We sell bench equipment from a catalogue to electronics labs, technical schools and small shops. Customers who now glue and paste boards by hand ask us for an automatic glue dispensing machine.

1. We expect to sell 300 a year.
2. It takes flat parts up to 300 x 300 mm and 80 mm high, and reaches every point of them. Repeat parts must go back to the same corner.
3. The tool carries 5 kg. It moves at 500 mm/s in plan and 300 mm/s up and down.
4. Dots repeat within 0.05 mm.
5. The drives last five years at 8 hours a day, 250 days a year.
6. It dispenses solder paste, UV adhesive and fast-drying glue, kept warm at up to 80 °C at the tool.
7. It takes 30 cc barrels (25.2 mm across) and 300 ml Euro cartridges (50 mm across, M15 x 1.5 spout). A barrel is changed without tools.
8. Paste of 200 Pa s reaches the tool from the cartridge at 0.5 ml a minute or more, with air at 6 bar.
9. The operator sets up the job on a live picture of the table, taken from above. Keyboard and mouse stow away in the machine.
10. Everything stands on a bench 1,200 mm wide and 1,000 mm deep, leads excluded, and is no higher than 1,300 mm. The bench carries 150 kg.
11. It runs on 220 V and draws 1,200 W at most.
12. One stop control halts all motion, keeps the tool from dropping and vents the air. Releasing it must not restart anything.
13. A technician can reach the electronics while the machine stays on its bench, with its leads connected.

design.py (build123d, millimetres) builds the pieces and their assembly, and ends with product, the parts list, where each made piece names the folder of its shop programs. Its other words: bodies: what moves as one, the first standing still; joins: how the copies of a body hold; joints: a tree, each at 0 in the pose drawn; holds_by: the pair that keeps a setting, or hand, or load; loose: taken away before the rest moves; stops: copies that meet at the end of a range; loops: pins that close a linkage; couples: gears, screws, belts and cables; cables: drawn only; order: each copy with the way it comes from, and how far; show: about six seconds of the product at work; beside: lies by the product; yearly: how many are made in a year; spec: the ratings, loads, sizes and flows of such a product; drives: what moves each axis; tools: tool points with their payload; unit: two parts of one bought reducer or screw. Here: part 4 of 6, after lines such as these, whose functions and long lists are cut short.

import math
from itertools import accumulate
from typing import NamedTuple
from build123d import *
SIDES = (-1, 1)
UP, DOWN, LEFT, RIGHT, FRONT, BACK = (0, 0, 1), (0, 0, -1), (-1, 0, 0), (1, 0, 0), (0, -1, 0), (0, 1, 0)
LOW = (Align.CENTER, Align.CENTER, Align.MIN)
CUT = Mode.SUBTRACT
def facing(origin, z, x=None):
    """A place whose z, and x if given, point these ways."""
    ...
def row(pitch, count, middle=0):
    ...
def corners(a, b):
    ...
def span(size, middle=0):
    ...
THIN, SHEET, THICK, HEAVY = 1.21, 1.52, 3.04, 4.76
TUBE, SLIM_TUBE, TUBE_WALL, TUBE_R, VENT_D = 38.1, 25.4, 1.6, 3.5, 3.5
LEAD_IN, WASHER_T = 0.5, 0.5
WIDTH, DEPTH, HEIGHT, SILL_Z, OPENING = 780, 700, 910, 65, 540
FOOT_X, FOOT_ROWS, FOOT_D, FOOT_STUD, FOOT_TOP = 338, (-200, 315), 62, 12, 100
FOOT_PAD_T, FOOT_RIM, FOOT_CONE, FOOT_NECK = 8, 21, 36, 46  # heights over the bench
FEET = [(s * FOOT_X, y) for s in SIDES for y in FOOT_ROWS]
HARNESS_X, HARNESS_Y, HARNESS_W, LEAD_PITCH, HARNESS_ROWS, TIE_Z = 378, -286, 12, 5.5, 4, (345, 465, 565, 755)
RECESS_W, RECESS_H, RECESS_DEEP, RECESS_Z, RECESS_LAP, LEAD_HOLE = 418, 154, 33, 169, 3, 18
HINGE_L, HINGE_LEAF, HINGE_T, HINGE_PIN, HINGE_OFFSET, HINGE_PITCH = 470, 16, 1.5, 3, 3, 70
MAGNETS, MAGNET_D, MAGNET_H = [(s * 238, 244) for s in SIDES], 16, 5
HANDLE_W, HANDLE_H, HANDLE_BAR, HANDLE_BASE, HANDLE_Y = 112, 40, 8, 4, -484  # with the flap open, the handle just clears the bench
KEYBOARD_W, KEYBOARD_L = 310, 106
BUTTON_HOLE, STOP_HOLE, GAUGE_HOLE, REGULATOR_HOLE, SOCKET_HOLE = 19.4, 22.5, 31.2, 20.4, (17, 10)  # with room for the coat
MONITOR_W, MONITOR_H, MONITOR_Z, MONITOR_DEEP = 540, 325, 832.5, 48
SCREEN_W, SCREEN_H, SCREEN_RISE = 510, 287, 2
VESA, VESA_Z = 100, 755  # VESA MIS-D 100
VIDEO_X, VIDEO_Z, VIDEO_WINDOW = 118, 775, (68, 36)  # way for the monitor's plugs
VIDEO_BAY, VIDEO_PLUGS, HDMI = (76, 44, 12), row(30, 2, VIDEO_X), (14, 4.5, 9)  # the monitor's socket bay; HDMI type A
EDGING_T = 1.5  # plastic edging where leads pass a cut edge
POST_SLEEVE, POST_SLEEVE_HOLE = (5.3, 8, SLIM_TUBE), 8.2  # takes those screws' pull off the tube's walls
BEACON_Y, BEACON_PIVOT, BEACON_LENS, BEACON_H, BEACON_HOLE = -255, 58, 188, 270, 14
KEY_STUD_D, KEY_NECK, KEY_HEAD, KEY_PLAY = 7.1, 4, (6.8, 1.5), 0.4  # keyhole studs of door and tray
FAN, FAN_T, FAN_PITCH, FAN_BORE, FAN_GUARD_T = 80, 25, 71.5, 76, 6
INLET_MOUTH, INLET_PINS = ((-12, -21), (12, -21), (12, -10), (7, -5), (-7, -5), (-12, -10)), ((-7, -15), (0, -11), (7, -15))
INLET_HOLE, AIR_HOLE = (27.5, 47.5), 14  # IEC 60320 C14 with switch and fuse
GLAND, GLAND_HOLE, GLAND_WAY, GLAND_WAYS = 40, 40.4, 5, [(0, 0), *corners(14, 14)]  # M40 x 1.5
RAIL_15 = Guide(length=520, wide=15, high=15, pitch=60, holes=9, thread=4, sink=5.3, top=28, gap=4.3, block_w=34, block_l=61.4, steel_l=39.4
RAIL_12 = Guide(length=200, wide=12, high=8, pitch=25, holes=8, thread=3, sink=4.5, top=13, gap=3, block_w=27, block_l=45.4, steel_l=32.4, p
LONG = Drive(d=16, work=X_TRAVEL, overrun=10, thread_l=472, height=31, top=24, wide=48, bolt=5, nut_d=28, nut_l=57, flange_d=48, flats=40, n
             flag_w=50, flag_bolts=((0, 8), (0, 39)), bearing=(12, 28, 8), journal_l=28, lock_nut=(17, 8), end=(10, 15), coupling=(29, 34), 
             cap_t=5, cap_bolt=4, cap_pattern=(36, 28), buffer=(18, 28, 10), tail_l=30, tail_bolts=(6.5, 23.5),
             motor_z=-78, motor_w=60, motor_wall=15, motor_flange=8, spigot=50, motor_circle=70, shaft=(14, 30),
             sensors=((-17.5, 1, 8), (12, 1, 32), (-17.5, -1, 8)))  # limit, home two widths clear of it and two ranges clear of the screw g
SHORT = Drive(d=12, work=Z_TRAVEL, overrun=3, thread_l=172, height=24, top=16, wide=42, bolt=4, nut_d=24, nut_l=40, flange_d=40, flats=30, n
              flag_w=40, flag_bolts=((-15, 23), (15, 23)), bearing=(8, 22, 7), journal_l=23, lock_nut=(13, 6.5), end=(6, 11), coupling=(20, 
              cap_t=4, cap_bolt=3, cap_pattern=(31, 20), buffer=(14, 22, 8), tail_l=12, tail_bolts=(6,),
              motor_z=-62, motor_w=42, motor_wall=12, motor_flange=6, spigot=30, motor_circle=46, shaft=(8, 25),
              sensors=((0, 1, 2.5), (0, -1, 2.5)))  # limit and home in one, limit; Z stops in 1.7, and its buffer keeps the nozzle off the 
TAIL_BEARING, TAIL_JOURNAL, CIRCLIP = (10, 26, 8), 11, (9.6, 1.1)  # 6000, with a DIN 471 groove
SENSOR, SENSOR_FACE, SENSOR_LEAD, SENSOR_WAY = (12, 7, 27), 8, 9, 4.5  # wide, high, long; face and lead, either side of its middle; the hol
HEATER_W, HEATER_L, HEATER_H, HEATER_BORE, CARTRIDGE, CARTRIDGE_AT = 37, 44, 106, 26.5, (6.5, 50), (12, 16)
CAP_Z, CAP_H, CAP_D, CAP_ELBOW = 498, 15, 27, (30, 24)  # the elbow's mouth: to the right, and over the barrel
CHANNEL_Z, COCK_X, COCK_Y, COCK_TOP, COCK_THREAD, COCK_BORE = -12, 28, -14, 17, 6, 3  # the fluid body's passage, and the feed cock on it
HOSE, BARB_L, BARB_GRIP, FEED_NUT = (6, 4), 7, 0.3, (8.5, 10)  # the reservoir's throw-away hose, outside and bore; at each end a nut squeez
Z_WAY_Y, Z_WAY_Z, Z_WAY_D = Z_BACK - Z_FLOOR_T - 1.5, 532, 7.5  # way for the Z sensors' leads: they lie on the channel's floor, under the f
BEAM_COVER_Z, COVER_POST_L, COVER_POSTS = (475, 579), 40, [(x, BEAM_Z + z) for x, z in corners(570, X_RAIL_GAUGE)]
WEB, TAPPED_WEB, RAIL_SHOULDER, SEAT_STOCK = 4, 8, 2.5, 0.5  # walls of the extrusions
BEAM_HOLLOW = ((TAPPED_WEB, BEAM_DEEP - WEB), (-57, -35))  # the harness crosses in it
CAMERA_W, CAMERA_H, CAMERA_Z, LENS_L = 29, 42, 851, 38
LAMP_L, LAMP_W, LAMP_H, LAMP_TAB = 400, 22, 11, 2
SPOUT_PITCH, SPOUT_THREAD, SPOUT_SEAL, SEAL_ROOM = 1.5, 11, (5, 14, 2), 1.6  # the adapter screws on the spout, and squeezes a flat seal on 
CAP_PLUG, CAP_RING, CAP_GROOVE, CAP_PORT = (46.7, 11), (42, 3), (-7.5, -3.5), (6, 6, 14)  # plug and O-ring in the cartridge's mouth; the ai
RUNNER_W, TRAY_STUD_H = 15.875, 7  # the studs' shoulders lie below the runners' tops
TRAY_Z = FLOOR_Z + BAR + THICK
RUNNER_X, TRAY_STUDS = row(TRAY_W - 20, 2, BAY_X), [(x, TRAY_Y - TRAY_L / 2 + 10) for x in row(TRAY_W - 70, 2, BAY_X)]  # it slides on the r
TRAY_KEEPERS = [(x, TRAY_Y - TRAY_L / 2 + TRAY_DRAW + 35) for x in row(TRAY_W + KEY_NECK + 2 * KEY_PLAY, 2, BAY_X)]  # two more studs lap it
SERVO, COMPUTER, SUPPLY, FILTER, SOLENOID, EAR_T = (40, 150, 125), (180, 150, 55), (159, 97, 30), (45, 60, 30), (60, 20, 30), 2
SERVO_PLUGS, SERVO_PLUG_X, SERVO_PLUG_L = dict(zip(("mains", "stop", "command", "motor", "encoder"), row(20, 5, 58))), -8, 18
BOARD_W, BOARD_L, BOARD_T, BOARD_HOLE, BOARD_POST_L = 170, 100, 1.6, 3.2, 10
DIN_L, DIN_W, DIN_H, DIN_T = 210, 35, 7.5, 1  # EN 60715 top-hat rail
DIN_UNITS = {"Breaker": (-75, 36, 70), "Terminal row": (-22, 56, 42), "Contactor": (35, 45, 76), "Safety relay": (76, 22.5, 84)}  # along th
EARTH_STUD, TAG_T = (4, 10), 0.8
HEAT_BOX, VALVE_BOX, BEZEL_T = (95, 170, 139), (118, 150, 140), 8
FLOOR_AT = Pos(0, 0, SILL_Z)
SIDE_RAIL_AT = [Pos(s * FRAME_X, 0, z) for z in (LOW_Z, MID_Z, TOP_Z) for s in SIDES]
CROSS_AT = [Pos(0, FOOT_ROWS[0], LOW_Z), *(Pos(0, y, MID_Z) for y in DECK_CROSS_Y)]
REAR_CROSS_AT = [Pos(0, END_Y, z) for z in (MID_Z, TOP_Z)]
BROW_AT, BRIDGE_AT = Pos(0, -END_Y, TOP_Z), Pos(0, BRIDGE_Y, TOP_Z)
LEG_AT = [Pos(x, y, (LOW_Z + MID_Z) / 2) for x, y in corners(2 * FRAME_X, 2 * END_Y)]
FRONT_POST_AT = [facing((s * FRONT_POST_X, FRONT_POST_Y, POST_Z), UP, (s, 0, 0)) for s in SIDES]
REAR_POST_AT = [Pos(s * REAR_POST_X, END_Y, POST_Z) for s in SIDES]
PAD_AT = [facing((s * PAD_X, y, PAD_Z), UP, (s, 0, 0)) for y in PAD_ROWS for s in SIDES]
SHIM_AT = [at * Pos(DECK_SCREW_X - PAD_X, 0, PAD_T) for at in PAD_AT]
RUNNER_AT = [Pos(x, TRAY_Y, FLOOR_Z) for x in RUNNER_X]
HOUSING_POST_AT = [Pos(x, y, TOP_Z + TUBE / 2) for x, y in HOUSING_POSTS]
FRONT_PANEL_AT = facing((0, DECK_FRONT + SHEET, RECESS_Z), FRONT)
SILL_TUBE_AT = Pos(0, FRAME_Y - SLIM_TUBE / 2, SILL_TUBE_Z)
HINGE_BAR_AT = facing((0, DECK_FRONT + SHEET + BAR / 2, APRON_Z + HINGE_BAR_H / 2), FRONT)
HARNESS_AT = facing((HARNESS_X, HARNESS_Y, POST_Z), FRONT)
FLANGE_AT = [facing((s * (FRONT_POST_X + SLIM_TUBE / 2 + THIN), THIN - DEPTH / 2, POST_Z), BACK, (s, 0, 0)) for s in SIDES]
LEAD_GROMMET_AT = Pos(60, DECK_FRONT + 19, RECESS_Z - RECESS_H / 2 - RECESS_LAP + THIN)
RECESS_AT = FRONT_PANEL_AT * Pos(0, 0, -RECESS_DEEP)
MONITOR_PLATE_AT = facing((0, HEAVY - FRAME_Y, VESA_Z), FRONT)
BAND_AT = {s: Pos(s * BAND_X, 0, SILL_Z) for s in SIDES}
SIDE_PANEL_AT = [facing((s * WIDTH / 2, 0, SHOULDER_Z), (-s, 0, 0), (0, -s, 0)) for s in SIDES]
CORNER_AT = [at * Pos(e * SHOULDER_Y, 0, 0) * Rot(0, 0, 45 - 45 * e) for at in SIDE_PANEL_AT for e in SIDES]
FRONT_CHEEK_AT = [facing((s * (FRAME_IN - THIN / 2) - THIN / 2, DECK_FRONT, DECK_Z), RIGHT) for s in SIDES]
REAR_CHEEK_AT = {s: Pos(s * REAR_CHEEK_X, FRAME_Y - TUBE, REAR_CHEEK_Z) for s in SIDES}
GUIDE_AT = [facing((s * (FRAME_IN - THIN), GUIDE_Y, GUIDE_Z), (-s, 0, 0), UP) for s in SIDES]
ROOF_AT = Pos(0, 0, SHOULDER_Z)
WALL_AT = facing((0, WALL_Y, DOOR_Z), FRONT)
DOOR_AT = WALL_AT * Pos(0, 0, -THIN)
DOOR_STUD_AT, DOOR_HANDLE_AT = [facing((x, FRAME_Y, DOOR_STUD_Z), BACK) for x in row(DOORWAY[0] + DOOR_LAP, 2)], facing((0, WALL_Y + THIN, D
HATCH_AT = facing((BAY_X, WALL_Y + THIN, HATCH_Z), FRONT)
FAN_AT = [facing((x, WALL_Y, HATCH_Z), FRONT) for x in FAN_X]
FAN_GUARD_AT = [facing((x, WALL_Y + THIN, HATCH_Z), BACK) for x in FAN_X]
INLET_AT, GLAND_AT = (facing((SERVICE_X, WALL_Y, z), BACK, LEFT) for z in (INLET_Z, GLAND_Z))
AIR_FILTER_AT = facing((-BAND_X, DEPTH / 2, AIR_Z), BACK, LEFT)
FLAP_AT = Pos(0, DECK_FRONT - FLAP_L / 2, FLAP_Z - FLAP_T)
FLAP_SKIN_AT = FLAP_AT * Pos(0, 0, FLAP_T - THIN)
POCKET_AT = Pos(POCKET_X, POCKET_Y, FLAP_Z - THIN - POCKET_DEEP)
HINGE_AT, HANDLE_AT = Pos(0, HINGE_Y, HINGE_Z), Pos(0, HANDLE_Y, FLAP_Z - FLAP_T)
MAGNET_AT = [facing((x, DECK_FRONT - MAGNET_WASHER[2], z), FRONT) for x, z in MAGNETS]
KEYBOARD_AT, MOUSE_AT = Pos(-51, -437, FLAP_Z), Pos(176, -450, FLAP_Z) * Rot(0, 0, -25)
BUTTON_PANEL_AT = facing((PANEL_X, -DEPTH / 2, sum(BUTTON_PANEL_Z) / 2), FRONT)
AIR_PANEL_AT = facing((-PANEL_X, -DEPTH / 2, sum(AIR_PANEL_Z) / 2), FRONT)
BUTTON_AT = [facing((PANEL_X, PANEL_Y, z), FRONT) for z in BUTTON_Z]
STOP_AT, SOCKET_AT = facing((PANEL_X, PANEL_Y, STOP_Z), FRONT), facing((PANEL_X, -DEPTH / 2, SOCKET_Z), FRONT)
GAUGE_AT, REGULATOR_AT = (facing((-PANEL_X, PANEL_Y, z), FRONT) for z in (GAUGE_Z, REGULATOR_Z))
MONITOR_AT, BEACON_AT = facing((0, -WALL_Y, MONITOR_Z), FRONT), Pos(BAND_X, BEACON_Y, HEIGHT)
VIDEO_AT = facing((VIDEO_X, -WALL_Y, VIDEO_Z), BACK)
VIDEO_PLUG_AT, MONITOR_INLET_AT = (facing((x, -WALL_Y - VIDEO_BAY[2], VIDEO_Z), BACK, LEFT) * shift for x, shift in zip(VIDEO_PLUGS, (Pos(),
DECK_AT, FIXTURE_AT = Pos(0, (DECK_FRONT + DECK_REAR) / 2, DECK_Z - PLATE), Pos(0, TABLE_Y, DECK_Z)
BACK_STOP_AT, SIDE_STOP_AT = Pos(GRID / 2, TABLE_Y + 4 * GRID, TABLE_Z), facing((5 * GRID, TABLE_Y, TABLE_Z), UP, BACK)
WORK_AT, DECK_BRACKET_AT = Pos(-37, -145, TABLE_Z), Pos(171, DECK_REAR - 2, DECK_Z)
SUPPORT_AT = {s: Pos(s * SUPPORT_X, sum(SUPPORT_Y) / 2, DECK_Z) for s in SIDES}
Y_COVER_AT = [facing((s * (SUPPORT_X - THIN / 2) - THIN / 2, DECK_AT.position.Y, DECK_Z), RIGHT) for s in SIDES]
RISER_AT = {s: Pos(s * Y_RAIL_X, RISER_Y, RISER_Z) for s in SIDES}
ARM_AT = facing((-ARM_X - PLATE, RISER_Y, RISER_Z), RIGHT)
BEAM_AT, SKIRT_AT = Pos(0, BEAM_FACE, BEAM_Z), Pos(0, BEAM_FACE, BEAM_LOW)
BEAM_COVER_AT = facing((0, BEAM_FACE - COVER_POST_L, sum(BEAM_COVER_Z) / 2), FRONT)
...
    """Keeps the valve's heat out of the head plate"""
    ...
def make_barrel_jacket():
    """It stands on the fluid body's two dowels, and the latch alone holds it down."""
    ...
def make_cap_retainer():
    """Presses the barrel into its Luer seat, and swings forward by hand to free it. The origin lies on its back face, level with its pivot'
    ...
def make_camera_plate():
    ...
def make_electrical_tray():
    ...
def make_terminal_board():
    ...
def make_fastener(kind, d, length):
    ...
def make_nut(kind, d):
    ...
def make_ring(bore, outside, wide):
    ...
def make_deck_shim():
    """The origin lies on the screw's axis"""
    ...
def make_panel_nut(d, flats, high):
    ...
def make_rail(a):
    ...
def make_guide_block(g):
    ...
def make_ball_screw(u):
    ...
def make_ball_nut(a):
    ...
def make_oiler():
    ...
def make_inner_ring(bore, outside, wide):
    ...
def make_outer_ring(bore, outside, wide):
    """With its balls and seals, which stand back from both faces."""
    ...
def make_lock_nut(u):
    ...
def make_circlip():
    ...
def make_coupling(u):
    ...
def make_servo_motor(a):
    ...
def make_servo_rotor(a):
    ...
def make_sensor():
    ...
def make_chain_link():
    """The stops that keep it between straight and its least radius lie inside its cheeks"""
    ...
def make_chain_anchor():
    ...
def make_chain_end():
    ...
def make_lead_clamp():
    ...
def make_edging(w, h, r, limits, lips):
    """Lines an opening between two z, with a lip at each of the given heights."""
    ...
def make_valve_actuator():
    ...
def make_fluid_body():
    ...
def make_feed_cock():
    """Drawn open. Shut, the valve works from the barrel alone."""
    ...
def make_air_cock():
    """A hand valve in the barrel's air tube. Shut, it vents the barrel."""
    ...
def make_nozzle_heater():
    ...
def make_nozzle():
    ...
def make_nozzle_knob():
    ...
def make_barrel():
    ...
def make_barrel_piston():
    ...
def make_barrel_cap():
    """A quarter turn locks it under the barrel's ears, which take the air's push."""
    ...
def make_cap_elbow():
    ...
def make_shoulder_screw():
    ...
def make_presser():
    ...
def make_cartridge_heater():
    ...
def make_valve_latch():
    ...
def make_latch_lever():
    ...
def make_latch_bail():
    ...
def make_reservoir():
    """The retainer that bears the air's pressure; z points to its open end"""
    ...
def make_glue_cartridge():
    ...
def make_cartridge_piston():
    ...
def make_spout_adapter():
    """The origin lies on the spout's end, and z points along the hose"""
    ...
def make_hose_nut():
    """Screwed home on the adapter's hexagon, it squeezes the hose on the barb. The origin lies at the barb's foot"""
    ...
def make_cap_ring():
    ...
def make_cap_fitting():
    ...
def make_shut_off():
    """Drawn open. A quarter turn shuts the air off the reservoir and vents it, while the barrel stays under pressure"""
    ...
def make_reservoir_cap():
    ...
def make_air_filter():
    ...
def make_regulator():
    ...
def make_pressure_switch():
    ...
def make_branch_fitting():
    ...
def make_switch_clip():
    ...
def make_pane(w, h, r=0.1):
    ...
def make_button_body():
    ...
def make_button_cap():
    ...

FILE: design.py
def make_stop_body():
    with BuildPart() as body:
        turned((0, -14), (11, -14), (11, 0), (14.75, 0), (14.75, 9), (12, 11), (0, 11))
    return body.part


def make_stop_head():
    with BuildPart() as head:
        turned((0, 11), (9, 11), (9, 20), (16, 22), (16, 35, 3), (8, 39), (0, 39))
    return head.part


def make_stop_contacts():
    with BuildPart() as contacts:
        block(span(29), span(38), (-47, -14))
        block(span(2), span(38), (-47, -22), CUT)
    return contacts.part


def make_pendant_socket():
    with BuildPart() as socket:
        raised(rounded(38, 13, 4), (0, 2))
        raised(rounded(SOCKET_HOLE[0] - 1, SOCKET_HOLE[1] - 1, 1), (-22, 3))
        block(span(12.5), span(5.1), (-6, 3), CUT)  # USB type A
        clear(SOCKET_AT, "socket")
    return socket.part


def inlet_mouth(plane=Plane.XY):
    """IEC 60320 C14."""
    raised(outline(*INLET_MOUTH), (-14, 3), plane, CUT)
    with Locations(*on(plane.location, INLET_PINS, -14)):
        Box(2, 4, 14, align=LOW)


def make_monitor():
    with BuildPart() as monitor:
        raised(rounded(MONITOR_W, MONITOR_H, 4), (MONITOR_DEEP - 20, MONITOR_DEEP))
        chamfer(monitor.edges().group_by(Axis.Z)[-1], 1.5)
        with BuildSketch(Plane.XY.offset(MONITOR_DEEP - 20)):
            RectangleRounded(MONITOR_W - 60, MONITOR_H - 16, 20)
        with BuildSketch():
            with Locations((0, VESA_Z - MONITOR_Z + 20)):
                RectangleRounded(300, 175, 20)
        loft()
        block(span(SCREEN_W), span(SCREEN_H, SCREEN_RISE), (MONITOR_DEEP - 3, MONITOR_DEEP), CUT)
        rod(4, (MONITOR_DEEP, MONITOR_DEEP + 0.6), [(x, 7 - MONITOR_H / 2) for x in row(14, 6, 195)])
        raised(rounded(*VIDEO_BAY[:2], 6), (-VIDEO_BAY[2], 0), Plane(MONITOR_AT.inverse() * VIDEO_AT), CUT)
        raised(rounded(*HDMI[:2], 1), (-HDMI[2], 0), Plane(MONITOR_AT.inverse() * VIDEO_PLUG_AT), CUT)
        inlet_mouth(Plane(MONITOR_AT.inverse() * MONITOR_INLET_AT))
        tap(MONITOR_AT, "monitor")
    return monitor.part


def make_video_plug():
    with BuildPart() as plug:
        raised(rounded(*HDMI[:2], 1), (-HDMI[2], 0))
        raised(rounded(21, 11, 3), (0, 26))
        rod(8, (26, 38))
    return plug.part


def make_beacon_foot():
    with BuildPart() as foot:
        turned((0, 0), (35, 0), (35, 6, 1.5), (17, 6), (15, 12), (15, 40), (13, 40), (13, 102), (0, 102))
        rod(42, span(32), [(0, BEACON_PIVOT)], Plane.XZ)  # folding knuckle
        for e in SIDES:
            rod(11, (e * 12, e * 16), [(0, BEACON_PIVOT)], Plane.XZ, CUT)
        rod(BEACON_HOLE - 0.6, (-3, 0))  # guards the lead from the sheet's edge
        rod(8, (-3, 102), mode=CUT)
        clear(BEACON_AT, "beacon")
    return foot.part


def make_beacon_body():
    with BuildPart() as body:
        turned((0, 127), (22, 127, 4), (23, 152), (26, 162), (26, BEACON_LENS), (0, BEACON_LENS))
    return body.part


def make_beacon_lens():
    with BuildPart() as lens:
        turned((23, BEACON_LENS), (25.5, BEACON_LENS), (24.5, BEACON_H, 4), (0, BEACON_H), (0, BEACON_H - 3), (22, BEACON_H - 3))
    return lens.part


def make_foot():
    with BuildPart() as foot:
        turned((0, FOOT_PAD_T), (FOOT_D / 2 - 1, FOOT_PAD_T), (FOOT_D / 2 - 1, FOOT_RIM), (16, FOOT_CONE), (0, FOOT_CONE))
        with PolarLocations(FOOT_D / 2 + 1, 18):
            rod(6.5, (FOOT_PAD_T, FOOT_RIM - 1), mode=CUT)
        raised(hexagon(18), (FOOT_CONE, FOOT_NECK))
        rod(FOOT_STUD, (FOOT_NECK, FOOT_TOP))
    return foot.part


def make_foot_pad():
    with BuildPart() as pad:
        turned((0, 0), (FOOT_D / 2, 0, 1.5), (FOOT_D / 2, FOOT_PAD_T), (0, FOOT_PAD_T))
    return pad.part


def hinge_leaf(plate, own, name):
    """One leaf of the piano hinge, with every other knuckle; the fixed leaf holds the pin."""
    knuckles = row(HINGE_L / 11, 11)
    with BuildPart() as leaf:
        block(span(HINGE_L), *plate)
        rod(2 * HINGE_OFFSET - 0.2, span(HINGE_L), plane=Plane.YZ)
        for x in knuckles[1 - own::2]:
            rod(2 * HINGE_OFFSET + 1, span(HINGE_L / 11 + 0.2, x), plane=Plane.YZ, mode=CUT)
        rod(HINGE_PIN + 0.06 * own, span(HINGE_L), plane=Plane.YZ, mode=CUT if own else Mode.ADD)
        clear(HINGE_AT, name)
    return leaf.part


def make_fixed_leaf():
    return hinge_leaf(((HINGE_OFFSET - HINGE_T, HINGE_OFFSET), (0, HINGE_LEAF)), 0, "fixed leaf")


def make_flap_leaf():
    return hinge_leaf(((-HINGE_LEAF, 0), (-HINGE_OFFSET, HINGE_T - HINGE_OFFSET)), 1, "flap leaf")


def make_handle():
    with BuildPart() as handle:
        x, way = HANDLE_W / 2, HANDLE_H - HANDLE_BAR - HANDLE_BASE
        raised(outline((-x, 0), (-x, -HANDLE_H, 5), (x, -HANDLE_H, 5), (x, 0)), span(12), Plane.XZ)
        raised(rounded(HANDLE_W - 2 * HANDLE_BAR, way, 2, [(0, -HANDLE_BASE - way / 2)]), span(12), Plane.XZ, CUT)
        tap(HANDLE_AT, "handle")
    return handle.part


def make_pot_magnet():
    with BuildPart() as magnet:
        rod(MAGNET_D, (0, MAGNET_H))
        rod(SUNK_HEAD * 3, (MAGNET_H - 0.4, MAGNET_H), mode=CUT)
        clear(MAGNET_AT[0], "magnets")
    return magnet.part


def make_keyboard():
    slope, rows = Plane((0, 0, 13), x_dir=RIGHT, z_dir=(0, -1, 20)), row(16.5, 6)
    keys = [(x, y) for x in row(20, 15) for y in rows if y > rows[0] or abs(x) > 50]
    with BuildPart() as keyboard:
        raised(rounded(KEYBOARD_W, KEYBOARD_L, 6), (0, 20))
        split(bisect_by=slope, keep=Keep.BOTTOM)
        with Locations(*on(slope.location, keys)):
            Box(16, 13.5, 8)
        with Locations(*on(slope.location, [(0, rows[0])])):
            Box(96, 13.5, 8)
    return keyboard.part


def make_mouse():
    with BuildPart() as mouse:
        for z, shift, length, wide in ((0, 0, 84, 50), (8, 0, 92, 58), (18, 2, 82, 54), (28, 6, 60, 42), (34, 9, 34, 25), (36, 10, 12, 9)):
            with BuildSketch(Plane((shift, 0, z))):
                Ellipse(length / 2, wide / 2)
        loft()
        rod(18, span(6), [(-24, 19)], Plane.XZ)  # wheel
    return mouse.part


def make_workpiece():
    with BuildPart() as work:
        raised(rounded(132, 222, 3), (0, 6))
        raised(rounded(88, 32, 3, along_y(222)), (0, 6), mode=CUT)
        raised(slots(40, 20, [(0, -95)], 90), (0, 6), mode=CUT)
        rod(5, (0, 6), corners(116, 140), mode=CUT)
    return work.part


# ================================================================ bought: the valve's two controllers
def controller_outline(w, h):
    """A case section with a rib at each corner."""
    quarter = [(w / 2, h / 2, 4), (w / 2 - 15, h / 2), (w / 2 - 20, h / 2 - 5)]
    half = quarter + [(-x, *rest) for x, *rest in reversed(quarter)]
    return outline(*half, *[(-x, -y, *rest) for x, y, *rest in half])


def make_heat_controller():
    w, deep, h = HEAT_BOX
    with BuildPart() as case:
        raised(controller_outline(w, h), (BEZEL_T - deep, BEZEL_T))
        rod(4, (BEZEL_T, BEZEL_T + 1.5), [(-36, y) for middle in row(55, 2) for y in row(9.5, 4, middle)])  # lamps
        raised(controller_outline(w, h), span(0.6, BEZEL_T - 4), mode=CUT)  # seam behind the front plate
        raised(controller_outline(w - 1.2, h - 1.2), span(0.6, BEZEL_T - 4))
        rod(6.5, (BEZEL_T - 2.5, BEZEL_T), corners(w - 15, h - 9), mode=CUT)  # sunk screws in the ribs
        rod(5, (BEZEL_T - 2.5, BEZEL_T - 0.5), corners(w - 15, h - 9))
        rod(2.5, (BEZEL_T - 2, BEZEL_T), corners(w - 15, h - 9), mode=CUT)
    return case.part


def make_instrument():
    with BuildPart() as instrument:
        raised(rounded(51, 51, 7), (0, 4))
        raised(rounded(44, 44, 4), (2, 4), mode=CUT)
        raised(rounded(9, 2.4, 1, along_x(29, y=-23.8)), (4, 4.8))  # release tabs
    return instrument.part


def make_instrument_face():
    with BuildPart() as face:
        raised(rounded(44, 44, 4), (2, 3))
        rod(4.5, (3, 4), along_x(9, 5, -15))
        rod(2.5, (3, 3.6), along_y(15, x=19.5))  # lamps
    return face.part


def make_case_stud():
    with BuildPart() as stud:
        turned((0, 0), (4, 0), (4, 2.5, 1.5), (0, 2.5))
        raised(hexagon(2.5), (1, 2.5), mode=CUT)
    return stud.part


def make_valve_controller():
    w, deep, h = VALVE_BOX
    with BuildPart() as case:
        raised(controller_outline(w, h), (BEZEL_T - deep, 0))
        for x in row(7, 10):  # cooling ribs
            block(span(2.5, x), (h / 2 - 5, h / 2 - 4), (BEZEL_T - deep, 0))
    return case.part


def make_controller_bezel():
    with BuildPart() as bezel:
        raised(controller_outline(VALVE_BOX[0], VALVE_BOX[2]), (0, BEZEL_T))
        raised(rounded(89, 71, 7, [(0, 17)]), (BEZEL_T - 2, BEZEL_T), mode=CUT)
        rod(4, (BEZEL_T - 2, BEZEL_T), along_x(32, y=-40), mode=CUT)
    return bezel.part


# ================================================================ bought: camera, lamps and electrics
def make_camera():
    with BuildPart() as camera:
        raised(rounded(CAMERA_W, CAMERA_W, 2), (0, CAMERA_H))
        rod(25.4, (0, 5), mode=CUT)  # C-mount
        tap(CAMERA_AT, "camera")
    return camera.part


def make_lens():
    with BuildPart() as lens:
        turned((0, 4), (12.7, 4), (12.7, 0), (14, 0), (14, -24), (16, -26), (16, -LENS_L), (13, -LENS_L), (12, 3 - LENS_L), (0, 2 - LENS_L))
    return lens.part


def make_lamp():
    with BuildPart() as lamp:
        raised(outline((-LAMP_W / 2, 0), (-LAMP_W / 2, -LAMP_H, 5), (LAMP_W / 2, -LAMP_H, 5), (LAMP_W / 2, 0)), span(LAMP_L), Plane.YZ)
        block(span(LAMP_L + 30), span(16), (-LAMP_TAB, 0))
        clear(LAMP_AT[0], "lamps")
    return lamp.part


def make_servo_drive():
    w, length, high = SERVO
    with BuildPart() as drive:
        Box(w, length, high, align=LOW)
        block(span(w), span(length + 26), (0, EAR_T))
        for z in row(12, 7, high / 2 - 10):  # heat sink
            block((w / 2 - 8, w / 2), span(length), span(7, z), CUT)
        for z in SERVO_PLUGS.values():
            block(span(14, SERVO_PLUG_X), (length / 2, length / 2 + SERVO_PLUG_L), span(16, z))
        block(span(30), (length / 2 - 1, length / 2), span(10, high - 9), CUT)  # display
        clear(SERVO_AT["Y"], "servos")
    return drive.part


def make_computer():
    w, length, high = COMPUTER
    with BuildPart() as computer:
        Box(w, length, high, align=LOW)
        block(span(w + 26), span(length - 30), (0, EAR_T))
        for x in row(12, 14):
            block(span(6, x), span(length), (high - 8, high), CUT)
        clear(COMPUTER_AT, "computer")
    return computer.part


def make_power_supply():
    w, length, high = SUPPLY
    with BuildPart() as supply:
        Box(w, length, high, align=LOW)
        block((w / 2 - 17, w / 2), span(length), (16, high), CUT)
        rod(6, (16, 18), along_y(9.5, 7, w / 2 - 8))
        raised(slots(70, 4, along_x(10, 11), 90), (high - 1, high), mode=CUT)
        tap(SUPPLY_AT, "supply")
    return supply.part


def make_mains_filter():
    with BuildPart() as unit:
        raised(rounded(*FILTER[:2], 4), (0, FILTER[2]))
        block(span(20), span(FILTER[1] + 26), (0, EAR_T))
        clear(FILTER_AT, "filter")
    return unit.part


def make_solenoid_valve():
    w, length, high = SOLENOID
    with BuildPart() as valve:
        Box(w, length, high, align=LOW)
        block(span(20), span(length + 26), (0, EAR_T))
        rod(18, (high, high + 26))  # coil
        rod(11, span(w + 20), [(0, high / 2)], Plane.YZ)  # push-in ports
        for s in SIDES:
            rod(4, (s * w / 2, s * (w / 2 + 10)), [(0, high / 2)], Plane.YZ, CUT)
        clear(SOLENOID_AT, "solenoid")
    return valve.part


def make_din_rail():
    with BuildPart() as rail:
        block(span(DIN_L), span(DIN_W - 8), (0, DIN_H))
        block(span(DIN_L), span(DIN_W), (DIN_H - DIN_T, DIN_H))
        block(span(DIN_L), span(DIN_W - 8 - 2 * DIN_T), (DIN_T, DIN_H), CUT)
        clear(DIN_AT, "DIN rail")
    return rail.part


def make_din_unit(name):
    """A modular device whose foot snaps under the rail's lips."""
    _, w, high = DIN_UNITS[name]
    with BuildPart() as unit:
        block(span(w), span(82), (-4, 0.7 * high))
        block(span(w), span(45), (0, high))
        block(span(w), span(DIN_W), (-DIN_T, 0), CUT)
        raised(outline(*[(s * y, z) for s in SIDES for y, z in ((DIN_W / 2 - 0.6, -DIN_T), (DIN_W / 2 + 0.6, -4))[::s]]), span(w), Plane.YZ, CUT)
        rod(5, (0.7 * high - 2, high), [(x, y) for x in row(9, int(w // 10)) for y in row(64, 2)], mode=CUT)
    return unit.part


def make_fan():
    with BuildPart() as fan:
        raised(rounded(FAN, FAN, 4), (0, FAN_T))
        Hole(FAN_BORE / 2)
        rod(35, (0, FAN_T - 2))
        block(span(FAN), span(3), (0, 3))
        block(span(3), span(FAN), (0, 3))
        with Locations((0, 0, 13)), PolarLocations(25, 7):
            Box(22, 20, 1.2, rotation=(45, 0, 0))
        clear(FAN_AT[0], "fans")
    return fan.part


def make_fan_guard():
    with BuildPart() as guard:
        raised(rounded(FAN + 4, FAN + 4, 5), (0, FAN_GUARD_T))
        raised(slots(62, 4.5, along_y(7, 10)), (0, FAN_GUARD_T), mode=CUT)
        clear(FAN_GUARD_AT[0], "fans")
    return guard.part


def make_mains_inlet():
    with BuildPart() as inlet:
        raised(outline((15.5, -26), (25, -4), (25, 4), (15.5, 26), (-15.5, 26), (-25, 4), (-25, -4), (-15.5, -26)), (0, 3))
        raised(rounded(INLET_HOLE[0] - 0.5, INLET_HOLE[1] - 0.5, 2), (-26, 0))
        inlet_mouth()
        block(span(18), span(11, 14), (3, 7))  # rocker
        clear(INLET_AT, "inlet")
    return inlet.part


def make_mains_plug():
    with BuildPart() as plug:  # IEC 60320 C13
        raised(outline(*INLET_MOUTH), (-14, 3))
        raised(rounded(26, 18, 4, [(0, -13)]), (3, 30))
        rod(11, (30, 48), [(0, -13)])
        for x, y in INLET_PINS:
            block(span(2, x), span(4, y), (-14, 1), CUT)
    return plug.part


def make_lead_grommet():
    r, lip = LEAD_HOLE / 2, LEAD_HOLE / 2 + 1
    with BuildPart() as grommet:
        turned((r - 2.5, 2), (lip, 2), (lip, 0), (r, 0), (r, -THIN), (lip, -THIN), (lip, -THIN - 2), (r - 2.5, -THIN - 2))
    return grommet.part


def make_cable_gland():
    """Its split insert takes leads that have their plugs on."""
    with BuildPart() as gland:
        raised(hexagon(46), (0, 5))
        turned((0, -10), (GLAND / 2, -10), (GLAND / 2, 5), (22, 5), (22, 26, 6), (0, 26))
        rod(GLAND_WAY, (-10, 26), GLAND_WAYS, mode=CUT)
    return gland.part


def make_gland_nut():
    with BuildPart() as nut:
        raised(hexagon(50), (-THIN - 7, -THIN))
        rod(GLAND, (-THIN - 7, 0), mode=CUT)
    return nut.part


def make_cable_tie():
    """Round the harness bar and the leads behind it."""
    deep, t = THICK + HARNESS_ROWS * LEAD_PITCH, 1.2
    middle = [(0, deep / 2 - THICK)]
    with BuildPart() as tie:
        raised(rounded(HARNESS_W + 2 * t, deep + 2 * t, t, middle), span(3.6))
        block(span(HARNESS_W), (-THICK, deep - THICK), span(3.6), CUT)
        block((-HARNESS_W / 2 - 5, -HARNESS_W / 2), span(6), span(6))
    return tie.part


def make_keyhole_stud(high, sheet):
    neck, (head, head_h) = high + sheet + KEY_PLAY, KEY_HEAD
    with BuildPart() as stud:
        turned((0, 0), (KEY_STUD_D / 2, 0), (KEY_STUD_D / 2, high), (KEY_NECK / 2, high), (KEY_NECK / 2, neck), (head / 2, neck), (head / 2, neck + head_h), (0, neck + head_h))
    return stud.part


def make_earth_stud():
    with BuildPart() as stud:
        rod(EARTH_STUD[0], (0, EARTH_STUD[1]))
        chamfer(stud.edges().sort_by(Axis.Z)[-1], LEAD_IN)
    return stud.part


def make_earth_tag():
    with BuildPart() as tag:
        rod(9, (0, TAG_T))
        block((-16, 0), span(4), (0, TAG_T))
        block((-16, -9), span(4), (0, 4))
        Hole(2.15)
    return tag.part


def fasteners(piece):
    """Every copy of one size of screw, dowel or standoff."""
    fixes = [fix for fix in FIX.values() if fix.piece == piece]
    shape = make_fastener(*fixes[0][:3])
    return [place * Pos(0, 0, -fix.length * (fix.kind == DOWEL)) * shape for fix in fixes for place in fix.places]


def nuts(kind, d):
    """Every copy of one size of nut."""
    shape = make_nut(kind, d)
    return [place * Pos(0, 0, -fix.grip) * Rot(180, 0, 0) * shape for fix in FIX.values() if (fix.nut, fix.d) == (kind, d) for place in fix.places]


def toothed_washers():
    """Their places: under the earth tags, and under the heads of the covers' screws."""
    return on([EARTH_AT, *on(BOND_AT, [(0, 0)], THIN + WASHER_T), HEAD_EARTH_AT, *(place for fix in FIX.values() if fix.toothed for place in fix.places)], [(0, 0)], -WASHER_T)


def each(places, shape):
    return [place * shape for place in places]


def both(places):
    """The places of a piece that the Y and the X axis share."""
    return [p for a in "YX" for p in (places[a] if isinstance(places[a], list) else [places[a]])]


if __name__ == "__main__":
    assembly = Compound(children=[
        FLOOR_AT * make_floor_pan(),  # Floor pan-1
        *each(SIDE_RAIL_AT, make_side_rail()),  # Side rail
        *each(CROSS_AT, make_cross_tube()),  # Cross tube
        *each(REAR_CROSS_AT, make_rear_cross_tube()),  # Rear cross tube
        BROW_AT * make_brow_tube(),  # Brow tube-1
        BRIDGE_AT * make_camera_bridge(),  # Camera bridge-1
        *each(LEG_AT, make_leg()),  # Leg
        *each(FRONT_POST_AT, make_front_post()),  # Front post
        *each(REAR_POST_AT, make_rear_post()),  # Rear post
        SILL_TUBE_AT * make_sill_tube(),  # Sill tube-1
        HINGE_BAR_AT * make_hinge_bar(),  # Hinge bar-1
        HARNESS_AT * make_harness_bar(),  # Harness bar-1
        *each(PAD_AT, make_deck_pad()),  # Deck pad
        *each(RUNNER_AT, make_tray_runner()),  # Tray runner
        *each(on(FLOOR_AT, FEET, SHEET), make_foot_block()),  # Foot block
        *each(HOUSING_POST_AT, make_housing_post()),  # Housing post
        MONITOR_PLATE_AT * make_monitor_plate(),  # Monitor plate-1
        FRONT_PANEL_AT * make_front_panel(),  # Front panel-1
        RECESS_AT * make_keyboard_recess(),  # Keyboard recess-1
        BAND_AT[-1] * make_left_band(),  # Left band-1
        BAND_AT[1] * make_right_band(),  # Right band-1
        *each(SIDE_PANEL_AT, make_side_panel()),  # Side panel

        *each(CORNER_AT, make_shoulder_corner()),  # Shoulder corner
        *each(FLANGE_AT, make_housing_flange()),  # Housing flange
        *each(FRONT_CHEEK_AT, make_front_cheek()),  # Front cheek
        *each(GUIDE_AT, make_flap_guide()),  # Flap guide
        REAR_CHEEK_AT[-1] * make_left_rear_cheek(),  # Left rear cheek-1
        REAR_CHEEK_AT[1] * make_right_rear_cheek(),  # Right rear cheek-1
        ROOF_AT * make_roof(),  # Roof-1
        WALL_AT * make_rear_wall(),  # Rear wall-1
        HATCH_AT * make_bay_hatch(),  # Bay hatch-1
        DOOR_AT * make_service_door(),  # Service door-1
        WALL_AT * make_door_frame(),  # Door frame-1
        WALL_AT * make_window(),  # Window-1
        FLAP_AT * make_flap_pan(),  # Flap pan-1
        FLAP_SKIN_AT * make_flap_skin(),  # Flap skin-1
        POCKET_AT * make_mouse_pocket(),  # Mouse pocket-1
        BUTTON_PANEL_AT * make_button_panel(),  # Button panel-1
        AIR_PANEL_AT * make_air_panel(),  # Air panel-1
        DECK_AT * make_deck(),  # Deck-1
        FIXTURE_AT * make_fixture_plate(),  # Fixture plate-1
        BACK_STOP_AT * make_back_stop(),  # Back stop-1
        SIDE_STOP_AT * make_side_stop(),  # Side stop-1
        DECK_BRACKET_AT * make_deck_bracket(),  # Deck bracket-1
        SUPPORT_AT[-1] * make_drive_support(),  # Drive support-1
        SUPPORT_AT[1] * make_idle_support(),  # Idle support-1
        *each(Y_COVER_AT, make_y_cover()),  # Y cover
        Pos() * make_screw_guard(),  # Screw guard-1
        CHAIN_TRAY_AT * make_chain_tray(),  # Chain tray-1
        RISER_AT[-1] * make_drive_riser(),  # Drive riser-1
        RISER_AT[1] * make_idle_riser(),  # Idle riser-1
        ARM_AT * make_drive_arm(),  # Drive arm-1
        *each(both(DRIVE_AT), make_motor_bracket()),  # Motor bracket
        *each(both(DRIVE_AT), make_bearing_cap()),  # Bearing cap
        *each(both(NUT_AT), make_nut_housing()),  # Nut housing
        *each(both(NUT_AT), make_sensor_flag()),  # Sensor flag
        *each(both(TAIL_AT), make_tail_block()),  # Tail block
        BEAM_AT * make_beam(),  # Beam-1
        BEAM_COVER_AT * make_beam_cover(),  # Beam cover-1
        BEAM_TAG_AT * make_beam_tag(),  # Beam tag-1
        SKIRT_AT * make_beam_skirt(),  # Beam skirt-1
        CARRIAGE_AT * make_carriage_plate(),  # Carriage plate-1
        CHAIN_BRACKET_AT * make_chain_bracket(),  # Chain bracket-1
        Z_BASE_AT * make_z_base(),  # Z base-1
        DRIVE_AT["Z"] * make_z_motor_bracket(),  # Z motor bracket-1
        DRIVE_AT["Z"] * make_z_bearing_cap(),  # Z bearing cap-1
        NUT_AT["Z"] * make_z_nut_housing(),  # Z nut housing-1
        NUT_AT["Z"] * make_z_sensor_flag(),  # Z sensor flag-1
        TAIL_AT["Z"] * make_z_end_block(),  # Z end block-1
        SLIDE_AT * make_z_slide(),  # Z slide-1
        Z_COVER_AT * make_z_cover(),  # Z cover-1
        HEAD_AT * make_head_plate(),  # Head plate-1
        SPACER_AT * make_valve_spacer(),  # Valve spacer-1
        HEATER_AT * make_barrel_jacket(),  # Barrel jacket-1
        RETAINER_AT * make_cap_retainer(),  # Cap retainer-1
        CAMERA_PLATE_AT * make_camera_plate(),  # Camera plate-1
        TRAY_AT * make_electrical_tray(),  # Electrical tray-1
        BOARD_AT * make_terminal_board(),  # Terminal board-1
        *each(both(RAIL_AT), make_rail("Y")),  # Rail 15
        *each(both(BLOCK_AT), make_guide_block(RAIL_15)),  # Block 15
        *each(RAIL_AT["Z"], make_rail("Z")),  # Rail 12
        *each(BLOCK_AT["Z"], make_guide_block(RAIL_12)),  # Block 12
        *each(both(DRIVE_AT), make_ball_screw(LONG)),  # Ball screw
        *each(both(NUT_AT), make_ball_nut("X")),  # Ball nut
        DRIVE_AT["Z"] * make_ball_screw(SHORT),  # Z ball screw-1
        NUT_AT["Z"] * make_ball_nut("Z"),  # Z ball nut-1
        *each(OILER_AT.values(), make_oiler()),  # Grease port
        *each(both(BEARING_AT), make_inner_ring(*LONG.bearing)),  # Fixed bearing inner ring
        *each(both(BEARING_AT), make_outer_ring(*LONG.bearing)),  # Fixed bearing outer ring
        *each(BEARING_AT["Z"], make_inner_ring(*SHORT.bearing)),  # Z bearing inner ring
        *each(BEARING_AT["Z"], make_outer_ring(*SHORT.bearing)),  # Z bearing outer ring
        *each(TAIL_BEARING_AT, make_inner_ring(*TAIL_BEARING)),  # Tail bearing inner ring
        *each(TAIL_BEARING_AT, make_outer_ring(*TAIL_BEARING)),  # Tail bearing outer ring
        *each(on(TAIL_BEARING_AT, [(0, 0)], TAIL_BEARING[2]), make_circlip()),  # Circlip
        *each([BEARING_AT[a][0] for a in "YX"], make_lock_nut(LONG)),  # Lock nut
        BEARING_AT["Z"][0] * make_lock_nut(SHORT),  # Z lock nut-1
        *each(both(COUPLING_AT), make_coupling(LONG)),  # Coupling
        COUPLING_AT["Z"] * make_coupling(SHORT),  # Z coupling-1
        *each(both(BUFFER_AT), make_ring(*LONG.buffer)),  # Buffer
        *each(BUFFER_AT["Z"], make_ring(*SHORT.buffer)),  # Z buffer
        MOTOR_AT["Y"] * make_servo_motor("Y"),  # Y motor-1
        MOTOR_AT["Y"] * make_servo_rotor("Y"),  # Y rotor-1
        MOTOR_AT["X"] * make_servo_motor("X"),  # X motor-1
        MOTOR_AT["X"] * make_servo_rotor("X"),  # X rotor-1
        MOTOR_AT["Z"] * make_servo_motor("Z"),  # Z motor-1
        MOTOR_AT["Z"] * make_servo_rotor("Z"),  # Z rotor-1
        *each([p for a in "YXZ" for p in SENSOR_AT[a]], make_sensor()),  # Axis sensor
        CHAIN_AT["Y"] * make_chain_anchor(),  # Y chain anchor-1
        *each(LINK_AT["Y"], make_chain_link()),  # Y chain
        CHAIN_END_AT["Y"] * make_chain_end(),  # Y chain end-1
        CHAIN_AT["X"] * make_chain_anchor(),  # X chain anchor-1
        *each(LINK_AT["X"], make_chain_link()),  # X chain
        CHAIN_END_AT["X"] * make_chain_end(),  # X chain end-1
        *each(CLAMP_AT.values(), make_lead_clamp()),  # Lead clamp
        *each(BEAM_MOUTH_AT, make_edging(*(high - low for low, high in BEAM_HOLLOW), 2, (-8, 0), [0])),  # Beam edging
        VALVE_AT * make_valve_actuator(),  # Valve actuator-1
        VALVE_AT * make_fluid_body(),  # Fluid body-1
        VALVE_AT * make_nozzle_heater(),  # Nozzle heater-1
        VALVE_AT * make_nozzle(),  # Nozzle-1
        VALVE_AT * make_nozzle_knob(),  # Nozzle knob-1
        FEED_COCK_AT * make_feed_cock(),  # Feed cock-1
        BARB_AT[1] * make_ring(HOSE[0], *FEED_NUT),  # Feed nut-1
        HEATER_AT * make_barrel(),  # Barrel-1
        HEATER_AT * make_barrel_piston(),  # Barrel piston-1
        BARREL_CAP_AT * make_barrel_cap(),  # Barrel cap-1
        BARREL_CAP_AT * make_cap_elbow(),  # Cap elbow-1
        BARREL_CAP_AT * Pos(CAP_ELBOW[0], 0, CAP_ELBOW[1] - 3) * make_ring(4, 13, 3),  # Elbow ring-1
        AIR_COCK_AT * make_air_cock(),  # Air cock-1
        PIVOT_AT * make_shoulder_screw(),  # Retainer pivot-1
        PRESSER_AT * make_presser(),  # Retainer rubber-1
        HEATER_AT * Pos(*CARTRIDGE_AT, HEATER_H) * make_cartridge_heater(),  # Cartridge heater-1
        LATCH_AT * make_valve_latch(),  # Valve latch-1
        LATCH_AT * make_latch_lever(),  # Latch lever-1
        LATCH_AT * make_latch_bail(),  # Latch bail-1
        RESERVOIR_AT * make_reservoir(),  # Reservoir-1
        RESERVOIR_AT * make_glue_cartridge(),  # Glue cartridge-1
        RESERVOIR_AT * make_cartridge_piston(),  # Cartridge piston-1
        ADAPTER_AT * make_spout_adapter(),  # Spout adapter-1
        ADAPTER_AT * Pos(0, 0, SEAL_ROOM - SPOUT_SEAL[2]) * make_ring(*SPOUT_SEAL),  # Spout seal-1
        BARB_AT[0] * make_hose_nut(),  # Hose nut-1
        RESERVOIR_CAP_AT * make_reservoir_cap(),  # Reservoir cap-1
        RESERVOIR_CAP_AT * Pos(0, 0, sum(CAP_GROOVE) / 2) * make_cap_ring(),  # Cap O-ring-1
        CAP_FITTING_AT * make_cap_fitting(),  # Cap fitting-1
        SHUT_OFF_AT * make_shut_off(),  # Reservoir shut-off-1
        AIR_FILTER_AT * make_air_filter(),  # Air filter-1
        REGULATOR_AT * make_regulator(),  # Regulator-1
        REGULATOR_AT * make_panel_nut(20, 22, 3),  # Regulator nut-1
        GAUGE_AT * make_pressure_switch(),  # Pressure switch-1
        GAUGE_AT * Pos(0, 3, 5) * make_pane(25, 18),  # Pressure display-1
        GAUGE_AT * make_switch_clip(),  # Switch clip-1
        SOLENOID_AT * make_solenoid_valve(),  # Solenoid valve-1
        *each(BRANCH_AT, make_branch_fitting()),  # Branch fitting
        *each(BUTTON_AT, make_button_body()),  # Button body
        BUTTON_AT[0] * make_button_cap(),  # Red button-1
        BUTTON_AT[1] * make_button_cap(),  # Green button-1
        *each(BUTTON_AT[2:], make_button_cap()),  # Plain button
        *each(BUTTON_AT, make_panel_nut(19, 22, 3)),  # Button nut
        STOP_AT * make_stop_body(),  # Stop button body-1
        STOP_AT * make_stop_head(),  # Stop button head-1
        STOP_AT * Pos(0, 0, -SHEET - 6) * make_ring(22, 29, 6),  # Stop button nut-1
        STOP_AT * make_stop_contacts(),  # Stop button contacts-1
        SOCKET_AT * make_pendant_socket(),  # Pendant socket-1
        MONITOR_AT * make_monitor(),  # Monitor-1
        VIDEO_PLUG_AT * make_video_plug(),  # Video plug-1
        VIDEO_AT * make_edging(*VIDEO_WINDOW, 6, (0, THIN), [-EDGING_T, THIN]),  # Roof edging-1
        MONITOR_AT * Pos(0, SCREEN_RISE, MONITOR_DEEP - 3) * make_pane(SCREEN_W - 3, SCREEN_H - 3),  # Screen-1
        BEACON_AT * make_beacon_foot(),  # Beacon foot-1
        BEACON_AT * Pos(0, 0, 102) * make_ring(16, 20, 25),  # Beacon stem-1
        BEACON_AT * facing((0, -12, BEACON_PIVOT), FRONT) * make_case_stud(),  # Beacon pivot-1
        BEACON_AT * make_beacon_body(),  # Beacon body-1
        BEACON_AT * make_beacon_lens(),  # Beacon lens-1
        *each(on(Pos(), FEET), make_foot()),  # Foot
        *each(on(Pos(), FEET), make_foot_pad()),  # Foot pad
        *each(on(FLOOR_AT, FEET, -HEX_NUT[FOOT_STUD][1]), make_nut(HEX, FOOT_STUD)),  # Foot nut
        HINGE_AT * make_fixed_leaf(),  # Fixed leaf-1
        HINGE_AT * make_flap_leaf(),  # Flap leaf-1
        *each([HANDLE_AT, DOOR_HANDLE_AT], make_handle()),  # Handle
        *each(MAGNET_AT, make_pot_magnet()),  # Pot magnet
        KEYBOARD_AT * make_keyboard(),  # Keyboard-1
        MOUSE_AT * make_mouse(),  # Mouse-1
        WORK_AT * make_workpiece(),  # Workpiece-1
        HEAT_BOX_AT * make_heat_controller(),  # Heat controller-1
        *each(on(HEAT_BOX_AT, along_y(55), BEZEL_T), make_instrument()),  # Instrument
        *each(on(HEAT_BOX_AT, along_y(55), BEZEL_T), make_instrument_face()),  # Instrument face
        *each(on(HEAT_BOX_AT, corners(79, 113), BEZEL_T), make_case_stud()),  # Case stud
        VALVE_BOX_AT * make_valve_controller(),  # Valve controller-1
        VALVE_BOX_AT * make_controller_bezel(),  # Controller bezel-1
        VALVE_BOX_AT * Pos(0, 17, BEZEL_T - 2) * make_pane(89, 71, 7),  # Controller screen-1
        VALVE_BOX_AT * Pos(-38, -40, BEZEL_T) * make_pane(13, 13, 2),  # Controller start key-1
        VALVE_BOX_AT * Pos(38, -40, BEZEL_T) * make_pane(13, 13, 2),  # Controller power key-1
        *each(on(VALVE_BOX_AT, corners(100, 129), BEZEL_T), make_case_stud()),  # Bezel stud
        CAMERA_AT * make_camera(),  # Camera-1
        CAMERA_AT * make_lens(),  # Lens-1
        *each(LAMP_AT, make_lamp()),  # Lamp
        *each(SERVO_AT.values(), make_servo_drive()),  # Servo drive
        COMPUTER_AT * make_computer(),  # Computer-1
        SUPPLY_AT * make_power_supply(),  # Power supply-1
        FILTER_AT * make_mains_filter(),  # Mains filter-1
        DIN_AT * make_din_rail(),  # DIN rail-1
        DIN_UNIT_AT["Breaker"] * make_din_unit("Breaker"),  # Breaker-1
        DIN_UNIT_AT["Terminal row"] * make_din_unit("Terminal row"),  # Terminal row-1
        DIN_UNIT_AT["Contactor"] * make_din_unit("Contactor"),  # Contactor-1
        DIN_UNIT_AT["Safety relay"] * make_din_unit("Safety relay"),  # Safety relay-1
        *each(FAN_AT, make_fan()),  # Fan
        *each(FAN_GUARD_AT, make_fan_guard()),  # Fan guard
        INLET_AT * make_mains_inlet(),  # Mains inlet-1
        *each([INLET_AT, MONITOR_INLET_AT], make_mains_plug()),  # Mains plug
        GLAND_AT * make_cable_gland(),  # Cable gland-1
        GLAND_AT * make_gland_nut(),  # Gland nut-1
        LEAD_GROMMET_AT * make_lead_grommet(),  # Lead grommet-1
        *each(both(SENSOR_BUSH_AT), make_ring(3, SENSOR_WAY, TAPPED_WEB)),  # Sensor bush
        Z_BUSH_AT * make_ring(5.5, Z_WAY_D, 12),  # Z bush-1
        *each([Pos(HARNESS_X, HARNESS_Y, z) for z in TIE_Z], make_cable_tie()),  # Cable tie
        *each(SHIM_AT, make_deck_shim()),  # Deck shim
        *each(on(FIX["housing fronts"].places, [(0, 0)], -THIN - SLIM_TUBE), make_ring(*POST_SLEEVE)),  # Post sleeve
        *each(toothed_washers(), make_ring(4.3, 8, WASHER_T)),  # Toothed washer
        *each(BOND_AT, make_earth_stud()),  # Earth stud
        *each(on(BOND_AT, [(0, 0)], THIN + WASHER_T + TAG_T), make_nut(NYLOC, EARTH_STUD[0])),  # Earth nut
        *each([EARTH_AT, *on(BOND_AT, [(0, 0)], THIN + WASHER_T), HEAD_EARTH_AT], make_earth_tag()),  # Earth tag
        *each(on(FLOOR_AT, TRAY_STUDS + TRAY_KEEPERS), make_keyhole_stud(TRAY_STUD_H, TRAY_Z - SILL_Z - TRAY_STUD_H)),  # Tray stud
        *each(DOOR_STUD_AT, make_keyhole_stud(THIN, THIN)),  # Door stud
        *fasteners("Button screw M3x5"),  # Button screw M3x5
        *fasteners("Button screw M3x6"),  # Button screw M3x6
        *fasteners("Button screw M4x6"),  # Button screw M4x6
        *fasteners("Button screw M4x8"),  # Button screw M4x8
        *fasteners("Button screw M4x10"),  # Button screw M4x10
        *fasteners("Button screw M4x12"),  # Button screw M4x12
        *fasteners("Button screw M4x30"),  # Button screw M4x30
        *fasteners("Button screw M5x8"),  # Button screw M5x8
        *fasteners("Button screw M5x12"),  # Button screw M5x12
        *fasteners("Cap screw M3x8"),  # Cap screw M3x8
        *fasteners("Cap screw M3x10"),  # Cap screw M3x10
        *fasteners("Cap screw M3x18"),  # Cap screw M3x18
        *fasteners("Cap screw M3x20"),  # Cap screw M3x20
        *fasteners("Cap screw M4x8"),  # Cap screw M4x8
        *fasteners("Cap screw M4x12"),  # Cap screw M4x12
        *fasteners("Cap screw M4x14"),  # Cap screw M4x14
        *fasteners("Cap screw M4x16"),  # Cap screw M4x16
        *fasteners("Cap screw M4x25"),  # Cap screw M4x25
        *fasteners("Cap screw M4x30"),  # Cap screw M4x30
        *fasteners("Cap screw M4x40"),  # Cap screw M4x40
        *fasteners("Cap screw M5x12"),  # Cap screw M5x12
        *fasteners("Cap screw M5x16"),  # Cap screw M5x16
        *fasteners("Cap screw M5x20"),  # Cap screw M5x20
        *fasteners("Cap screw M5x55"),  # Cap screw M5x55
        *fasteners("Cap screw M6x20"),  # Cap screw M6x20
        *fasteners("Cap screw M6x25"),  # Cap screw M6x25
        *fasteners("Countersunk screw M3x6"),  # Countersunk screw M3x6
        *fasteners("Countersunk screw M3x8"),  # Countersunk screw M3x8
        *fasteners("Countersunk screw M3x10"),  # Countersunk screw M3x10
        *fasteners("Countersunk screw M4x10"),  # Countersunk screw M4x10
        *fasteners("Countersunk screw M4x12"),  # Countersunk screw M4x12
        *fasteners("Countersunk screw M4x25"),  # Countersunk screw M4x25
        *fasteners("Countersunk screw M5x16"),  # Countersunk screw M5x16
        *fasteners("Countersunk screw M5x20"),  # Countersunk screw M5x20
        *fasteners("Countersunk screw M6x16"),  # Countersunk screw M6x16

        *fasteners("Countersunk screw M6x20"),  # Countersunk screw M6x20
        *fasteners("Dowel 3x10"),  # Dowel 3x10
        *fasteners("Dowel 4x30"),  # Dowel 4x30
        *fasteners("Dowel 6x16"),  # Dowel 6x16
        *fasteners("Dowel 8x18"),  # Dowel 8x18
        *fasteners("Dowel 8x20"),  # Dowel 8x20
        *fasteners("Hexagon standoff M3x6"),  # Hexagon standoff M3x6
        *fasteners("Hexagon standoff M4x8"),  # Hexagon standoff M4x8
        *fasteners("Set screw M3x3"),  # Set screw M3x3
        *nuts(CLINCH, 3),  # Clinch nut M3
        *nuts(CLINCH, 4),  # Clinch nut M4
        *nuts(NYLOC, 4),  # Nylon-insert nut M4
        *nuts(RIVET, 4),  # Rivet nut M4
        *nuts(RIVET, 5),  # Rivet nut M5
    ])


# ================================================================ product: pieces
STEEL, SHEET_STEEL, STAINLESS = "mild steel S235", "steel DC01", "stainless steel 304"
ALUMINIUM, SHEET_ALUMINIUM, EXTRUSION = "aluminium 6061-T6", "aluminium 5052-H32", "aluminium 6063-T6"
WHITE, BLACK, SILVER, BLACK_ANODISED = "#f0f0ec paint", "#19191c paint", "anodised aluminium", "black anodised"
BLACK_PLASTIC, WHITE_PLASTIC, GREY_PLASTIC = "black plastic", "white plastic", "grey plastic"
GUIDE_15 = "profile rail and carriage 15, class H, self-lubricating, 520 long, 11.4 kN"
GUIDE_12 = "profile rail and carriage miniature 12, long, class H, self-lubricating, 200 long, 3.72 kN"
SCREW_16 = f"ball screw and nut 16 x 10, thread {LONG.thread_l} long, 10.8 kN"
SCREW_12 = f"ball screw and nut 12 x 10, thread {SHORT.thread_l} long, 3.8 kN"
BEARING_7001 = "angular contact ball bearing 7001, 12 x 28 x 8, sealed, matched"
BEARING_708 = "angular contact ball bearing 708, 8 x 22 x 7, sealed, matched"
MOTORS = {"Y": "AC servo motor 60 mm, 220 V 400 W, 1.27 N m, 3000 rpm, 17-bit encoder",
          "X": "AC servo motor 60 mm, 220 V 200 W, 0.64 N m, 3000 rpm, 17-bit encoder",
          "Z": "AC servo motor 40 mm, 220 V 100 W, 0.32 N m, 3000 rpm, 17-bit encoder, spring brake"}
CHAINS = {a: f"cable carrier 18 x 40, R45, {len(links)} snap-together links, with end brackets" for a, links in LINK_AT.items()}
CABLE_GLAND = "cable gland M40 x 1.5 with lock nut, split insert for five 5 mm leads"
JET_VALVE = "piezo jet valve with fluid body, 0.1 mm nozzle and 24 V 20 W nozzle heater with thermal fuse"
VALVE_LATCH = "over-centre draw latch with wire bail, 500 N"
FEED_COCK = "PPS stopcock M6 with barb and hose nut 6 x 4, bore 3, 10 bar"
BARREL_HEAD = "twist-lock adapter head for 30 cc barrels, with FKM O-ring and 4 mm push-in elbow, 7 bar"
RESERVOIR = "retainer for 300 ml cartridges, with sight slots and hand screw cap, 7 bar"
EURO_CARTRIDGE = "300 ml Euro cartridge with piston, filled"
SPOUT_ADAPTER = "cartridge outlet adapter M15 x 1.5 with EPDM seal, barb and union nut for 6 x 4 hose, 10 bar"
REGULATOR = "miniature panel air regulator 0 to 7 bar"
PRESSURE_SWITCH = "digital pressure switch 30 x 30, 0 to 10 bar, 24 V"
PUSH_BUTTON = "stainless push button 19 mm, momentary, with 24 V lamp"
EMERGENCY_STOP = "emergency stop button 22 mm, 32 mm mushroom, twist release, 2 NC"
MONITOR = "LCD monitor 24 inch, 220 V 25 W, VESA 100"
BEACON = "three-colour LED beacon 50 mm on a folding foot, 24 V 3 W"
LEVELLING_FOOT = "levelling foot 62, M12, with rubber pad"
PIANO_HINGE = "continuous torque hinge 32 x 1.5, pin 3, 470 long, 3.6 N m"  # flap, keyboard and mouse pull with 3 N m
HEAT_CONTROLLER = "two-zone temperature controller for the jet valve, 220 V 80 W"
VALVE_CONTROLLER = "piezo jet valve controller, 220 V 120 W"
STANDARD = {CAP: "ISO4762 M", BUTTON: "ISO7380 M", SUNK: "ISO10642 M", SET: "ISO4026 M", DOWEL: "ISO2338 ", CLINCH: "CLINCH M", NYLOC: "ISO10511 M"}


def made(folder, material, finish, **more):
    return {"folder": folder, "material": material, "finish": finish, **more}


def bought(name, material, finish, grams, threads=(), **more):
    return {"bought": name, "material": material, "finish": finish, "grams": grams, **({"threads": threads} if threads else {}), **more}


def thread(d, pitch, start, end, male=False):
    return [{"male": male, "d": d, "pitch": pitch, "from": [0, 0, start], "to": [0, 0, end]}]


def journal_thread(u):
    return thread(u.bearing[0], 1, -u.journal_l, 1.5 - 2 * u.bearing[2], male=True)


def spot(at, x=0, y=0, z=0):
    """A point of the piece that stands at `at`."""
    return [round(v, 2) for v in (at * Pos(x, y, z)).position]


def tapped(name, at, count, deep=0):
    """A bought unit's tapped holes for one fastening."""
    fix = FIX[name]
    ends = (-fix.grip, -fix.grip - (deep or thread_depth(fix)))
    return [{"male": False, "d": fix.d, "pitch": PITCH[fix.d], **dict(zip(("from", "to"), (spot(at.inverse() * place, z=z) for z in ends)))} for place in fix.places[:count]]


def cock_thread(at, male=False):
    """Where the feed cock screws into the fluid body."""
    ends = (spot(at.inverse() * VALVE_AT, (HEATER_W + 1) / 2 - deep, COCK_Y, CHANNEL_Z) for deep in (0, COCK_THREAD))
    return [{"male": male, "d": COCK_THREAD, "pitch": PITCH[COCK_THREAD], **dict(zip(("from", "to"), ends))}]


HIGH_TENSILE = {FIX[name].piece for name in ("beam", "Y blocks", "Y rails")}  # their grip keeps the gantry square: class 12.9, M6 at 10 N m and M4 at 4 N m


def fastener_entry(fix):
    if fix.kind != POST:
        return {"bought": f"{STANDARD[fix.kind]}{fix.d}x{fix.length}", "finish": "blackened steel" if fix.piece in HIGH_TENSILE else "stainless steel"}
    high, pitch = COVER_POST_L if fix.d == 4 else BOARD_POST_L, PITCH[fix.d]
    return bought(f"hexagon standoff M{fix.d} x {high}, male and female", "brass", "nickel", high * fix.d ** 2 / 50,
                  thread(fix.d, pitch, 0, -fix.length, male=True) + thread(fix.d, pitch, high, high - fix.length - 1))


def nut_entry(fix):
    if fix.nut != RIVET:
        return {"bought": f"{STANDARD[fix.nut]}{fix.d}"}
    return bought(f"blind rivet nut M{fix.d}, knurled, with small countersunk head", "steel", "zinc steel", 0.35 * fix.d, thread(fix.d, PITCH[fix.d], RIVET_NECK, RIVET_NUT[fix.d][2]), set=True)


def copies(piece, first, last=0):
    return [f"{piece}-{k}" for k in range(first, (last or first) + 1)]


def one(*pieces, k=1):
    return [f"{piece}-{k}" for piece in pieces]


SCREWS, NUTS, WASHERS, counted = {}, {}, {}, {"Toothed washer": 4}  # the copies of each fastening; the first four washers are the earth tags'
for name, fix in FIX.items():
    for table, piece in [(SCREWS, fix.piece)] + [(NUTS, f"{fix.nut} M{fix.d}")] * bool(fix.nut) + [(WASHERS, "Toothed washer")] * fix.toothed:
        table[name] = copies(piece, counted.get(piece, 0) + 1, counted.get(piece, 0) + len(fix.places))
        counted[piece] = counted.get(piece, 0) + len(fix.places)


def screws(*names):
    return [copy for name in names for copy in SCREWS[name]]
